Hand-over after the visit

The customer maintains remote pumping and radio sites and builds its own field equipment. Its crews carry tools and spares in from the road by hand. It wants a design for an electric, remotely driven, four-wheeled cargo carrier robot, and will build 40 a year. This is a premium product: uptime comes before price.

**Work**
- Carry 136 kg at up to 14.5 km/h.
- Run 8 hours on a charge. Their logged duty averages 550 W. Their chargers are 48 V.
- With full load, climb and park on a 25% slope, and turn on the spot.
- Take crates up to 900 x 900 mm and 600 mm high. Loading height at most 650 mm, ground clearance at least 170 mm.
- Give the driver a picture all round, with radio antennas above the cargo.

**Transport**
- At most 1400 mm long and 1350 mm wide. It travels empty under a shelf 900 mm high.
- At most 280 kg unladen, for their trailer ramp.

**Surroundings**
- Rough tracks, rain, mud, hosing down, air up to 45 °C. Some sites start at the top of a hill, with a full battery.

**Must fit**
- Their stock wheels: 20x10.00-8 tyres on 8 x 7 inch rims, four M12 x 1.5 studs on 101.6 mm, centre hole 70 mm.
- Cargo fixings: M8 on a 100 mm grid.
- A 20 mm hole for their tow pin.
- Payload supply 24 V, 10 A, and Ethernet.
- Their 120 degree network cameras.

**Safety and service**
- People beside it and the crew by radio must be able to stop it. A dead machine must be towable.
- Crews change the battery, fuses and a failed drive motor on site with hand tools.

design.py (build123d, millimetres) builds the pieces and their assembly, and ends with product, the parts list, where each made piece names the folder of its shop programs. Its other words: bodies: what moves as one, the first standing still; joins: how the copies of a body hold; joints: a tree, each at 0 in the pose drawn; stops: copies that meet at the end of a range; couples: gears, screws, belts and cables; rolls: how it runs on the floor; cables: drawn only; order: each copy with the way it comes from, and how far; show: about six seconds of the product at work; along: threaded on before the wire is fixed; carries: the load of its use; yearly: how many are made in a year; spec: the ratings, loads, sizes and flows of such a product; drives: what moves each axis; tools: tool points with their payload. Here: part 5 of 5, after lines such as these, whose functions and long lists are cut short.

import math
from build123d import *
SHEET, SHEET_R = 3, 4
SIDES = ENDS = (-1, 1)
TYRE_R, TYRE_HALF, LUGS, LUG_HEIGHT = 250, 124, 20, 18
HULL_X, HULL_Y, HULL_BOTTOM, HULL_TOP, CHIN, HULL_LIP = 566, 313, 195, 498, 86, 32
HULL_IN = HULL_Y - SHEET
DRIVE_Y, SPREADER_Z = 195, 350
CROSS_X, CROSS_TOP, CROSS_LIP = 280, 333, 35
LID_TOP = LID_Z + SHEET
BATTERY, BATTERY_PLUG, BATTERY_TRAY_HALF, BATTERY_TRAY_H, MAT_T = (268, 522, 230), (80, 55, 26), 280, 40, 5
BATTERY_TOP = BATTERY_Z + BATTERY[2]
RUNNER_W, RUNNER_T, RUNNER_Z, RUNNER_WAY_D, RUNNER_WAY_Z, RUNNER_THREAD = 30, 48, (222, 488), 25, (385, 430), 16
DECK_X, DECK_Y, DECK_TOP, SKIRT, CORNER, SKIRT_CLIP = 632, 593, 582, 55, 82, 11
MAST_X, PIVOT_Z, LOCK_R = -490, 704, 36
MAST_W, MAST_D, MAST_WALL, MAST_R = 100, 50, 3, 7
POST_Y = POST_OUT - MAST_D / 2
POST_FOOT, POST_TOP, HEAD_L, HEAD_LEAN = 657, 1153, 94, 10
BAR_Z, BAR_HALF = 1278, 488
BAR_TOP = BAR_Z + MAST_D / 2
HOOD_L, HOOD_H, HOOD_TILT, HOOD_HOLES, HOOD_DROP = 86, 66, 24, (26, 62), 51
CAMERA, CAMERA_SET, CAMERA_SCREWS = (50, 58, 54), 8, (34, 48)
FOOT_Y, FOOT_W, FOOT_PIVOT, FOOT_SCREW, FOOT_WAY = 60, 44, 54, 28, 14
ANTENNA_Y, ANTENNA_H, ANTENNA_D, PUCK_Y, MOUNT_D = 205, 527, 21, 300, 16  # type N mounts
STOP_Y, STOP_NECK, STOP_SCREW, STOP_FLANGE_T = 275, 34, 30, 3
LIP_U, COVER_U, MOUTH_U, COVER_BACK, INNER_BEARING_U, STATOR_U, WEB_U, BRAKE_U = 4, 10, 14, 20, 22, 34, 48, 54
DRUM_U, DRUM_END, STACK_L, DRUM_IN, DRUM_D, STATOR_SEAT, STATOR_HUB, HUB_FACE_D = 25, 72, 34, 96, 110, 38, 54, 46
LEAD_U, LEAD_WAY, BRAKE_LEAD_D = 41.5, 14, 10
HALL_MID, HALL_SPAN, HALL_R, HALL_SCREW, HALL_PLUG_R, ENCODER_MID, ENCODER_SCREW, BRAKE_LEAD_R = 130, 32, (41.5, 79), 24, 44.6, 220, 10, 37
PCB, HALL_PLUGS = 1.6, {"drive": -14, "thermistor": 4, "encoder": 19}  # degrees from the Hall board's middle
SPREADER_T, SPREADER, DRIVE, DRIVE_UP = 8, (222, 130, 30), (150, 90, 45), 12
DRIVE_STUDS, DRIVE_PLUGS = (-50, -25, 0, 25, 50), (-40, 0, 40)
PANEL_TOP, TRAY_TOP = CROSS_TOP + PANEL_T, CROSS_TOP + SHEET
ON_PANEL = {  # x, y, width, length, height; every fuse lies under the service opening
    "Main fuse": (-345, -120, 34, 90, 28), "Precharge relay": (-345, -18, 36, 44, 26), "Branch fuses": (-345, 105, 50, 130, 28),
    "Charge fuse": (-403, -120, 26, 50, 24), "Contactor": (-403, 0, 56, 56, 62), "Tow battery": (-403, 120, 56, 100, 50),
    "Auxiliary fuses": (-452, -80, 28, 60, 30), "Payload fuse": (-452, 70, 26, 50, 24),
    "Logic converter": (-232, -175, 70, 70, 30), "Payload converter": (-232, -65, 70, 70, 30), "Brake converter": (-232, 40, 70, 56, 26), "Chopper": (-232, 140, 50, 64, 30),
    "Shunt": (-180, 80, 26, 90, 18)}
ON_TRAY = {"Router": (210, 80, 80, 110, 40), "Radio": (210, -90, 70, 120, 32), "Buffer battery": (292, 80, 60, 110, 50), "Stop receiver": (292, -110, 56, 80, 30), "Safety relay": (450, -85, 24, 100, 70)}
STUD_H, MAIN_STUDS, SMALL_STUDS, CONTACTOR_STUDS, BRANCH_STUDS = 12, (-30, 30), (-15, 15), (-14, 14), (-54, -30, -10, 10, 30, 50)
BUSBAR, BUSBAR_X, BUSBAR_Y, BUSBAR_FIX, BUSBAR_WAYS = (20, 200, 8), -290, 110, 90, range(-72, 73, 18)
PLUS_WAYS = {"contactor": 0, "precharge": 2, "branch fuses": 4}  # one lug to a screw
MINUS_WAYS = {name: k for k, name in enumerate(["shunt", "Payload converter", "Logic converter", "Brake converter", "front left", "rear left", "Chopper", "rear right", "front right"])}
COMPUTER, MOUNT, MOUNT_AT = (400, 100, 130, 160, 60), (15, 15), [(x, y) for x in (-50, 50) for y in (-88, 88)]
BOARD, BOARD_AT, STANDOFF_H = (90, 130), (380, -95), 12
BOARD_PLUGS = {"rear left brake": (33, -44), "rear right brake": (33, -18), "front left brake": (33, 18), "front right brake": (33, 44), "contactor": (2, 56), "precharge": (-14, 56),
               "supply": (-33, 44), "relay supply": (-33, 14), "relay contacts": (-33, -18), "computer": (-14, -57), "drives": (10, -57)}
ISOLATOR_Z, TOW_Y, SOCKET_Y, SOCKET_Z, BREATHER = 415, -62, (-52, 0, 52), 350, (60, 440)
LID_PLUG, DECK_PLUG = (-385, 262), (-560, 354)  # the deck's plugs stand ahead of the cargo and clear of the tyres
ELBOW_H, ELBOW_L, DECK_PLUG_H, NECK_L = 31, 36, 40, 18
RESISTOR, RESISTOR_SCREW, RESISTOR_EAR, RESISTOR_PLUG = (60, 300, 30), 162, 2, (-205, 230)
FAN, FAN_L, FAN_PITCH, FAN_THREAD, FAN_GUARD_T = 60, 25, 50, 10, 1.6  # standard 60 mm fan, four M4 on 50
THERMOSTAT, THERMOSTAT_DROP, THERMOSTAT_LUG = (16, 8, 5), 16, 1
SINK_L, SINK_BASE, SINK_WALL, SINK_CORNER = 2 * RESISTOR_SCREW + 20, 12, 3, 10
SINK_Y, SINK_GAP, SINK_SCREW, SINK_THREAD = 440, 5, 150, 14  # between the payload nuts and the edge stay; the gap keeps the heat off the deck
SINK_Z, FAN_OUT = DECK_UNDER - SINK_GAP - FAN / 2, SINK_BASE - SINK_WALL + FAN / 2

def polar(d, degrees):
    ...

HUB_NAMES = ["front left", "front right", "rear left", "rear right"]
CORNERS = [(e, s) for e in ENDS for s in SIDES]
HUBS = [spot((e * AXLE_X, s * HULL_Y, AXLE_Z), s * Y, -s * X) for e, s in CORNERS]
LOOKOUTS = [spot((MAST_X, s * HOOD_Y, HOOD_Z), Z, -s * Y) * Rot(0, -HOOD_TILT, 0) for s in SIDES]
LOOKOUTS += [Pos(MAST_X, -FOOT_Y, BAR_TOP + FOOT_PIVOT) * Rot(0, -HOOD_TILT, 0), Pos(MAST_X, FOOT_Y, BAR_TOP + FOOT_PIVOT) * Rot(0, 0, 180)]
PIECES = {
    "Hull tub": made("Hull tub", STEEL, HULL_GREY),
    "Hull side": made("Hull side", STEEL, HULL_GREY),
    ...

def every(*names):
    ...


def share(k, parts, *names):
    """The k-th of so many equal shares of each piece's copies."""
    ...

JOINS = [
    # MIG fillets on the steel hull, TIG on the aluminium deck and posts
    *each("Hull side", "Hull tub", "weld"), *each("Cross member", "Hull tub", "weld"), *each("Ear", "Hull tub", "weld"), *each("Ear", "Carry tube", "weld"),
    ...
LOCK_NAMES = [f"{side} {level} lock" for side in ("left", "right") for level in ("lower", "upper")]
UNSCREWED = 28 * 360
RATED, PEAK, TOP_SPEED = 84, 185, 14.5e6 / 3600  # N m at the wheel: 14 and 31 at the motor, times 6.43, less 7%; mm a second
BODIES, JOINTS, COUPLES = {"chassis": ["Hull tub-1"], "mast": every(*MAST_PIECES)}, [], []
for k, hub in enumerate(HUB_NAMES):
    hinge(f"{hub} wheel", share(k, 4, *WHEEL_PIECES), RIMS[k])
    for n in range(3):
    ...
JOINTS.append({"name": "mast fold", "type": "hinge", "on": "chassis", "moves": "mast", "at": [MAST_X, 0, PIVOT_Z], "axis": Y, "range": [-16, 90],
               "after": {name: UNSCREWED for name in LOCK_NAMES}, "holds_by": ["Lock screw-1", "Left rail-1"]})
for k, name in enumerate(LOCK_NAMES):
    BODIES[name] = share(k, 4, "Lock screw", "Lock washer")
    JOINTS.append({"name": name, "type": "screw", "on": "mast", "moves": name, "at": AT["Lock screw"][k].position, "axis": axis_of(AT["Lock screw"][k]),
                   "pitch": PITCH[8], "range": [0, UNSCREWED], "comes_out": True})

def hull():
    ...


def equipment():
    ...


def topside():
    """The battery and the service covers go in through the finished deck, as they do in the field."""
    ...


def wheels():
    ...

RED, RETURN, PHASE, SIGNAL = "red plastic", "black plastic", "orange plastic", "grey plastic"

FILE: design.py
POWER_WAY, SIGNAL_WAY, LOW_LEVEL = *RUNNER_WAY_Z, 412


def lead(d, finish, corners, on_mast=0):
    """A cable along corners, each rounded to 3.5 diameters; the first on_mast corners move with the mast."""
    corners = [Vector(c) for c in corners]
    ways = [(b - a).normalized() for a, b in zip(corners, corners[1:])]
    points = [(0, corners[0], ways[0])]
    for k, (u, v) in enumerate(zip(ways, ways[1:]), 1):
        back = 3.5 * d * math.tan(math.radians(u.get_angle(v)) / 2)
        points += [(k, corners[k] - u * back, u), (k, corners[k] + v * back, v)] if back > 0.5 else [(k, corners[k], u)]
    points.append((len(ways), corners[-1], ways[-1]))
    return {"d": d, "finish": finish, "through": [["mast" if k < on_mast else "chassis", [round(n, 2) for n in p], [round(n, 4) for n in way]] for k, p, way in points]}


def rise(point, z):
    return [point, (point[0], point[1], z)]


def hop(a, b, z):
    return rise(a, z) + rise(b, z)[::-1]


def top_of(name, dx=0, dy=0, up=0):
    x, y, w, l, h = {**ON_PANEL, **ON_TRAY}[name]
    return x + dx, y + dy, (PANEL_TOP if name in ON_PANEL else TRAY_TOP) + h + up


def trunk(s, level, slot):
    """From front to rear, past the battery through a runner."""
    dy, dz = polar(15 * (slot < 6), 60 * slot) if level == SIGNAL_WAY else polar(13, 45 + 90 * slot)
    return [(e * 190, s * (HULL_IN - RUNNER_T / 2) + dy, level + dz) for e in ENDS]


def at_drive(e, s, out, up):
    """The last two corners toward a stud (up = 30) or socket (up = 0) of a drive."""
    face = HULL_X - SHEET - SPREADER_T - DRIVE[2]
    return [(e * x, s * (DRIVE_Y + out), SPREADER_Z + DRIVE_UP + up) for x in (face - 38, face)]


stud = lambda name, dy: top_of(name, 0, dy, STUD_H)
on_busbar = lambda s, n: (BUSBAR_X, s * (BUSBAR_Y + BUSBAR_WAYS[n]), PANEL_TOP + BUSBAR[2] + 6.3)
on_plus, on_minus = lambda name: on_busbar(-1, PLUS_WAYS[name]), lambda name: on_busbar(1, MINUS_WAYS[name])
on_board = lambda plug: (BOARD_AT[0] + BOARD_PLUGS[plug][0], BOARD_AT[1] + BOARD_PLUGS[plug][1], CROSS_TOP + STANDOFF_H + PCB)
at_computer = lambda dx: [(COMPUTER[0] + dx, COMPUTER[1] - COMPUTER[3] / 2 - dy, TRAY_TOP + MOUNT[1] + 25) for dy in (0, 22)]
at_socket = lambda n, dy=0: [(NECK_L - HULL_X + dx, dy - SOCKET_Y[n], SOCKET_Z) for dx in (0, 62)]
at_tow_switch = lambda dy, dz: [(NECK_L - HULL_X + dx, dy - TOW_Y, ISOLATOR_Z + dz) for dx in (0, 58)]
up_from = lambda corners, z: corners[:1] + rise(corners[1], z)
at_isolator = lambda s: [(40 + STUD_H - HULL_X + dx, s * 9, ISOLATOR_Z) for dx in (0, 45)]
at_contactor = lambda n: top_of("Contactor", CONTACTOR_STUDS[n] + (8 * n - 4), 0, STUD_H / 2)


def motor_leads(k):
    """Three phases, the sensors' and the brake's lead, from inside the motor through the axle."""
    (e, s), hub = CORNERS[k], HUBS[k]
    local = lambda points: [(hub * Pos(*p)).position for p in points]
    axle = lambda x, y: local([(x, y, LEAD_U), (x, y, -66 - y)])
    cables = []
    for (x, y), out in zip(((1.4, -3.9), (4.5, 0), (1.4, 3.9)), DRIVE_STUDS[2:]):
        way = local([(58, y, 31), (49, y, 31), (36, y, LEAD_U)]) + axle(x, y)
        cables.append(lead(3.4, PHASE, way[:-1] + rise(tuple(way[-1]), SPREADER_Z + DRIVE_UP + 30) + at_drive(e, s, out, 30)))
    plug = lambda name, u: (*polar(2 * HALL_PLUG_R, HALL_MID + HALL_PLUGS[name]), u)
    beside = lambda angle, u: (*polar(2 * HALL_PLUG_R - 2, angle), u)
    cables.append(lead(1.6, SIGNAL, local([plug("encoder", DRUM_U), plug("encoder", 37), beside(175, 37), beside(200, 37), beside(ENCODER_MID, 37), beside(ENCODER_MID, DRUM_U + 6)])))
    cables.append(lead(1.2, SIGNAL, local([plug("thermistor", DRUM_U), plug("thermistor", 34), beside(160, 34), (-45, 0, 32), (-58, 0, 31)])))
    way = local([plug("drive", DRUM_U), plug("drive", LEAD_U), (*polar(84, 148), LEAD_U), (-41, 2.4, LEAD_U)]) + axle(-3.6, 2.4)
    cables.append(lead(3.4, SIGNAL, way[:-1] + rise(tuple(way[-1]), SPREADER_Z + DRIVE_UP) + at_drive(e, s, DRIVE_PLUGS[2], 0)))
    way = local([(-BRAKE_LEAD_R, -2.4, BRAKE_U), (-BRAKE_LEAD_R, -2.4, LEAD_U)]) + axle(-3.6, -2.4)
    cables.append(lead(3, RETURN, way[:-1] + rise(tuple(way[-1]), SIGNAL_WAY) + trunk(s, SIGNAL_WAY, 0) * (e < 0) + rise(on_board(f"{HUB_NAMES[k]} brake"), SIGNAL_WAY)[::-1]))
    return cables


def drive_supply(k):
    e, s = CORNERS[k]
    cables = []
    for n, (finish, source) in enumerate(((RED, stud("Branch fuses", BRANCH_STUDS[(1, 4, 2, 3)[k]])), (RETURN, on_minus(HUB_NAMES[k])))):
        level, way, end = LOW_LEVEL + 7 * (0, 2, 1, 3)[k] + 28 * n, trunk(s, POWER_WAY, n), at_drive(e, s, DRIVE_STUDS[n], 30)
        rear = [(410, *way[1][1:]), (end[0][0] + 8, s * 235, LOW_LEVEL + 7 * n), (end[0][0] + 8, *end[0][1:]), end[1]]
        cables.append(lead(6, finish, rise(source, level) + (way + rear if e > 0 else [(-420, end[0][1], level)] + end)))
    return cables


def mast_leads(n):
    """Two cameras, two antennas and a stop button to the deck plug under its guard; from there through bearer and lid to router, radio and stop circuit."""
    s, bar, down = SIDES[n], BAR_Z - 10, POST_Y - 5
    back = CAMERA_SET + CAMERA[0] - HOOD_HOLES[1]
    from_camera = lambda k: [(LOOKOUTS[k] * Pos(x, 0, 21)).position for x in (back, back + 30)]
    plug = lambda dx, dy, z=DECK_TOP + DECK_PLUG_H: (DECK_PLUG[0] + dx, s * (DECK_PLUG[1] + dy), z)
    cables = []
    starts = [from_camera(n) + [(LOOKOUTS[n] * Pos(12, 0, -20)).position], from_camera(n + 2) + [(MAST_X, s * FOOT_Y, z) for z in (BAR_TOP + 20, bar - 3)]]
    starts += [rise((MAST_X, s * y, BAR_TOP - 13), bar + dz) for y, dz in ((ANTENNA_Y, 0), (PUCK_Y, 3))]
    starts.append([(x, s * STOP_Y, BAR_Z) for x in (MAST_X - MAST_W / 2 + STOP_NECK, MAST_X)])
    for k, (start, (dx, dz)) in enumerate(zip(starts, ((-3, 3), (-3, -3), (3, -3), (3, 3), (0, 0)))):
        x = MAST_X + dx
        way = start + [(x, s * (BAR_HALF + 12), bar + dz)] * (k > 0) + [(x, s * (down + dz), POST_TOP + 30), (x, s * (down + dz), PIVOT_Z - dz), (x, s * (POST_Y - 45), PIVOT_Z - dz)]
        cables.append(lead(4, RETURN, way + [(x - 8, s * (POST_Y - 120), PIVOT_Z - dz), plug(dx, dz, PIVOT_Z - 14 - dz), plug(dx, dz)], len(way)))
    elbow = LID_TOP + ELBOW_H
    cables.append(lead(8, RETURN, rise(plug(0, 0, DECK_TOP - NECK_L), elbow) + [(x, s * LID_PLUG[1], elbow) for x in (DECK_PLUG[0], LID_PLUG[0] - ELBOW_L)]))
    ends = [(5, top_of("Router", 15 * s - 10, 35 * s)), (5, top_of("Radio", -28, 40 * s)), (4, top_of("Safety relay", 0, 40 * s))]
    for k, (d, end) in enumerate(ends):
        dx, dy = polar(10, 120 * k)
        cables.append(lead(d, SIGNAL, rise((LID_PLUG[0] + dx, s * LID_PLUG[1] + dy, LID_TOP - NECK_L), 462 - 7 * k) + trunk(s, SIGNAL_WAY, k + 1) + rise(end, SIGNAL_WAY + 7 * k + 3 * s)[::-1]))
    return cables


def resistor_leads(s):
    """Twin silicone leads from resistor, thermal switch, thermostat and fan to the plug in the lid; from there to chopper, safety relay and the fans' fuse."""
    x, y = RESISTOR_PLUG
    elbow, end, ear = LID_TOP + ELBOW_H, -RESISTOR[1] / 2, SINK_Y - RESISTOR_EAR
    to_plug = lambda dx, out, dz: [(x + dx, s * v, elbow + dz) for v in (out, y + ELBOW_L)]
    socket = lambda dx, dy: (x + dx, s * (y + dy), LID_TOP - NECK_L)
    thermostat = [(-RESISTOR_SCREW, s * (ear - v), SINK_Z - THERMOSTAT_DROP) for v in (THERMOSTAT[2], 40)]
    fan = [(-(SINK_L + FAN_L) / 2, s * (SINK_Y + FAN_OUT - FAN / 2 - v), elbow) for v in (0, 12)]
    return [
        lead(6, PHASE, [(end, s * (ear - 14), elbow)] + to_plug(0, ear - 14, 0)),
        lead(3, SIGNAL, [(end, s * (ear - 22), elbow + 6)] + to_plug(0, ear - 22, 6)),
        lead(3, RED, thermostat + to_plug(0, ear - 80, -6)),
        lead(3, RETURN, fan + to_plug(-6, s * fan[1][1], 0)),
        lead(6, PHASE, hop(socket(-3, -3), top_of("Chopper", 18, 20 * s), LOW_LEVEL - 6 * s)),
        lead(3, SIGNAL, rise(socket(4, 5), POWER_WAY) + trunk(s, POWER_WAY, 3) + [(260, s * 250, 455)] + rise(top_of("Safety relay", 5 * s, 26), 455)[::-1]),
        lead(3, RED, hop(top_of("Auxiliary fuses", 8, -16), socket(-4, 5), 448)),
        lead(3, RETURN, hop(socket(5, -3), top_of("Chopper", -3, 0), 400))]


def supply_cables():
    battery = lambda s: [(-BATTERY_PLUG[0] / 2 - dx, s * 14, BATTERY_TOP + 13) for dx in (0, 60)]
    fuse, shunt = [stud("Main fuse", y) for y in MAIN_STUDS], [stud("Shunt", y) for y in MAIN_STUDS]
    cables = [
        lead(9, RED, battery(-1) + rise(fuse[1], BATTERY_TOP + 13)[::-1]),
        lead(9, RED, rise(fuse[0], 470) + [(-400, -70, 470)] + at_isolator(-1)[::-1]),
        lead(9, RED, at_isolator(1) + [at_contactor(0)]),
        lead(9, RED, [at_contactor(1)] + rise(on_plus("contactor"), at_contactor(1)[2])[::-1]),
        lead(9, RED, hop(on_plus("branch fuses"), stud("Branch fuses", BRANCH_STUDS[0]), LOW_LEVEL + 12)),
        lead(9, RETURN, hop(on_minus("shunt"), shunt[1], LOW_LEVEL - 4)),
        lead(9, RETURN, rise(shunt[0], BATTERY_TOP + 13) + battery(1)[::-1]),
        lead(6, RED, hop(stud("Branch fuses", BRANCH_STUDS[5]), top_of("Chopper", -18, 20), 404)),
        lead(6, RETURN, hop(top_of("Chopper", -8, 0), on_minus("Chopper"), 394)),
        lead(6, RED, hop(top_of("Contactor", CONTACTOR_STUDS[0], 0, STUD_H), top_of("Auxiliary fuses", 0, 22), 440)),
        lead(6, RED, hop(stud("Charge fuse", SMALL_STUDS[1]), fuse[0], 410)),
        lead(3, RED, hop(top_of("Auxiliary fuses", 0, 11), top_of("Precharge relay", -8, -12), 426)),
        lead(3, RED, hop(top_of("Precharge relay", 8, -12), on_plus("precharge"), 394))]
    for n, name in enumerate(("Logic converter", "Payload converter", "Brake converter")):
        cables += [lead(4, RED, hop(top_of("Auxiliary fuses", 0, 11 * n - 22), top_of(name, -28, -20), 432 + 4 * n)), lead(4, RETURN, hop(top_of(name, -28, 20), on_minus(name), 390 + 5 * n))]
    for finish, dy, end in ((RED, -4, stud("Charge fuse", SMALL_STUDS[0])), (RETURN, 4, shunt[1])):
        cables.append(lead(6, finish, up_from(at_socket(0, dy), 480 + dy) + rise(end, 480 + dy)[::-1]))
    payload = [stud("Payload fuse", y) for y in SMALL_STUDS]
    cables += [
        lead(6, RED, hop(top_of("Payload converter", 28, 20), payload[1], 466)),
        lead(6, RED, up_from(at_socket(1), 400) + rise(payload[0], 400)[::-1]),
        lead(4, RED, up_from(at_tow_switch(-4, 3), 458) + rise(top_of("Brake converter", 28, 0), 458)[::-1]),
        lead(4, RED, at_tow_switch(0, -5) + rise(top_of("Tow battery", -14, -36), ISOLATOR_Z - 5)[::-1]),
        lead(6, RED, up_from(at_tow_switch(4, 3), 466) + [(-300, 215, 466)] + trunk(1, POWER_WAY, 2) + rise(on_board("supply"), 420)[::-1]),
        lead(6, RED, rise(top_of("Logic converter", 28, -20), 400) + trunk(-1, POWER_WAY, 2) + [(255, -215, 400)] + rise(top_of("Buffer battery", 0, -42), 420)[::-1])]
    return cables + [lead(4, RED, hop(top_of("Buffer battery", -18, dy), end, 406 + dy / 25)) for dy, end in ((0, top_of("Radio", 28, 40)), (25, top_of("Router", 25, 15)))] + [
        lead(4, RED, up_from(at_computer(-50), 418) + rise(top_of("Buffer battery", 18, -25), 418)[::-1])]


def signal_cables():
    can = lambda e, s, n: at_drive(e, s, DRIVE_PLUGS[n], 0)
    relay = lambda dy: top_of("Safety relay", 0, dy)
    return [
        lead(3.4, SIGNAL, rise(top_of("Contactor", 0, -20), 436) + trunk(-1, SIGNAL_WAY, 4) + rise(on_board("contactor"), 445)[::-1]),
        lead(3.4, SIGNAL, rise(top_of("Contactor", 0, 20), 444) + trunk(-1, SIGNAL_WAY, 6) + rise(relay(-26), 434)[::-1]),
        lead(3.4, SIGNAL, rise(top_of("Precharge relay", 0, 12), 426) + trunk(-1, SIGNAL_WAY, 5) + rise(on_board("precharge"), 440)[::-1]),
        lead(4, RED, hop(on_board("relay supply"), relay(13), 424)),
        lead(4, RED, hop(on_board("relay contacts"), relay(0), 424)),
        lead(4, SIGNAL, hop(top_of("Stop receiver", 14, -28), relay(-13), 429)),
        lead(4, RETURN, hop(top_of("Stop receiver", -14, 0), top_of("Radio", 28, -20), 390)),
        lead(4, SIGNAL, up_from(at_computer(-25), 406) + rise(on_board("computer"), 406)[::-1]),
        lead(4, SIGNAL, rise(on_board("drives"), 375) + [(420, -DRIVE_Y, 375)] + can(1, -1, 1)),
        lead(4, SIGNAL, can(1, -1, 0)[::-1] + can(1, 1, 0)),
        lead(4, SIGNAL, up_from(can(1, 1, 1)[::-1], 424) + trunk(1, SIGNAL_WAY, 4)[::-1] + up_from(can(-1, 1, 1)[::-1], 424)[::-1]),
        lead(4, SIGNAL, can(-1, 1, 0)[::-1] + can(-1, -1, 0)),
        lead(4, SIGNAL, up_from(can(-1, -1, 1)[::-1], 424) + rise(top_of("Shunt", 0, -8), 424)[::-1]),
        lead(4, SIGNAL, rise(top_of("Shunt", 0, 8), BATTERY_TOP + 22) + [(-BATTERY_PLUG[0] / 2 - dx, 0, BATTERY_TOP + 22) for dx in (40, 0)]),
        lead(5, SIGNAL, up_from(at_socket(2), 452) + trunk(1, SIGNAL_WAY, 5) + rise(top_of("Router", -25, 20), 420)[::-1]),
        lead(5, SIGNAL, up_from(at_computer(0), 420) + rise(top_of("Router", 25, -35), 420)[::-1]),
        lead(5, SIGNAL, hop(top_of("Router", 0, -45), top_of("Radio", -28, 10), 398))]


product = {
    "name": "Four-wheeled cargo carrier robot",
    "yearly": 40,
    "pieces": PIECES,
    "bodies": BODIES,
    "joins": JOINS,
    "joints": JOINTS,
    "stops": [{"joint": "mast fold", "at": -16, "between": ["Post-1", "Left rail-1"]}, {"joint": "mast fold", "at": 90, "between": ["Post-1", "Mast rest-1"]}],
    "couples": COUPLES,
    "drives": [{"joint": f"{hub} wheel", "by": share(k, 4, "Stator", "Rotor"), "rated": RATED, "peak": PEAK, "speed": round(math.degrees(TOP_SPEED / TYRE_R)), "brake": True} for k, hub in enumerate(HUB_NAMES)],
    "rolls": {"along": [-1, 0, 0], "wheels": [[f"{hub} wheel", f"Tyre-{k + 1}"] for k, hub in enumerate(HUB_NAMES)]},
    "tools": [{"on": "Hatch-1", "at": [0, 0, DECK_TOP], "payload_kg": 136}],
    "carries": [{"on": every("Deck", "Hatch", "Service hatch"), "newtons": 1335}],
    # Supply rails
    #   48 V, 150 A: battery > main fuse > isolator > contactor (with the precharge relay across it) > positive bar > 40 A branch fuses > four drives and the chopper;
    #     back by the negative bar and the shunt. 25 mm2 to the bars, 10 mm2 to each drive. The charge socket joins behind main fuse and shunt, through a 50 A fuse of its own.
    #     Each drive is limited to 34 A from the bars, so that all four and the converters stay under 150 A: peak torque is there up to 4 km/h, and rated torque to top speed.
    #     The auxiliary fuses, ahead of the contactor, feed the sinks' fans (2 A), the precharge relay (3 A) and the logic, brake and payload converters (5, 5 and 10 A).
    #     The chopper feeds two resistors under the deck: 1.9 kW at peak, 600 W steadily. While the pack reports that it takes no charge, speed downhill is held to that power.
    #     Each has 2.5 mm2 (17 A at peak) through its plug in the lid. Fans: their fuse > plug > thermostat > fan > plug > the chopper's negative terminal, so they run on after a stop.
    #   24 V, 5 A: brake converter > tow switch > safety board > safety relay's contacts > contactor and precharge coils, the drives' enable and, behind a diode, the brakes (4 x 0.75 A). Twin cables.
    #     Turned to tow, one pole of the key cuts this supply and two put the tow battery across the four brakes alone, which it holds off for an hour; otherwise the converter keeps it charged.
    #   24 V, 10 A: payload converter > payload fuse > payload socket, and nothing else. Twin cable.
    #   12 V, 10 A: logic converter > buffer battery > computer, router and radio. Twin cables; the router powers the cameras over Ethernet.
    # Each motor: three 4 mm2 phases (80 A peak) from its drive; Hall board, encoder head and thermistor by one lead to that drive; brake by a twin lead to the safety board. All pass through the axle.
    # Stops: both buttons (inside crossbar and posts > deck plug > lid plug) and the receiver of the crew's radio stop, which shares an antenna with the radio, lie in series in
    #   both channels of the safety relay. Any one of them, or a crushed lead, opens it: the drives lose enable and contactor, and the brakes close. It resets only if the contactor's mirror contact has closed.
    #   The resistors' thermal switches (resistor plug > runner > safety relay) lie in series with the relay's supply: either one stops the carrier likewise, and the contactor cuts off even a shorted chopper.
    # CAN, with the drives' enable: computer > safety board > rear left > rear right > front right > front left drive > shunt > battery.
    # Cameras and antennas: inside crossbar and posts > deck plug > lid plug > router and radio.
    # The harness is sleeved, and tied to trays and hangers every 150 mm; sleeves and ties are left off
    "cables": [*supply_cables(), *signal_cables(), *[cable for k in range(4) for cable in drive_supply(k) + motor_leads(k)], *mast_leads(0), *mast_leads(1),
               *[cable for s in SIDES for cable in resistor_leads(s)]],
    "order": hull() + equipment() + topside() + wheels(),
    "show": [{"move": {"roll": 1600}, "seconds": 2.2}, {"move": {"roll": 0}, "seconds": 1.8}, {"move": {name: UNSCREWED for name in LOCK_NAMES}, "seconds": 0.5}, {"move": {"mast fold": 90}, "seconds": 1.4},
             {"move": {name: 0 for name in LOCK_NAMES}, "seconds": 0.5}],
    "spec": {"size": [1286, 1215, 1805], "grams": 227000, "volts": 48, "watts": 550, "run_hours": 8},
}
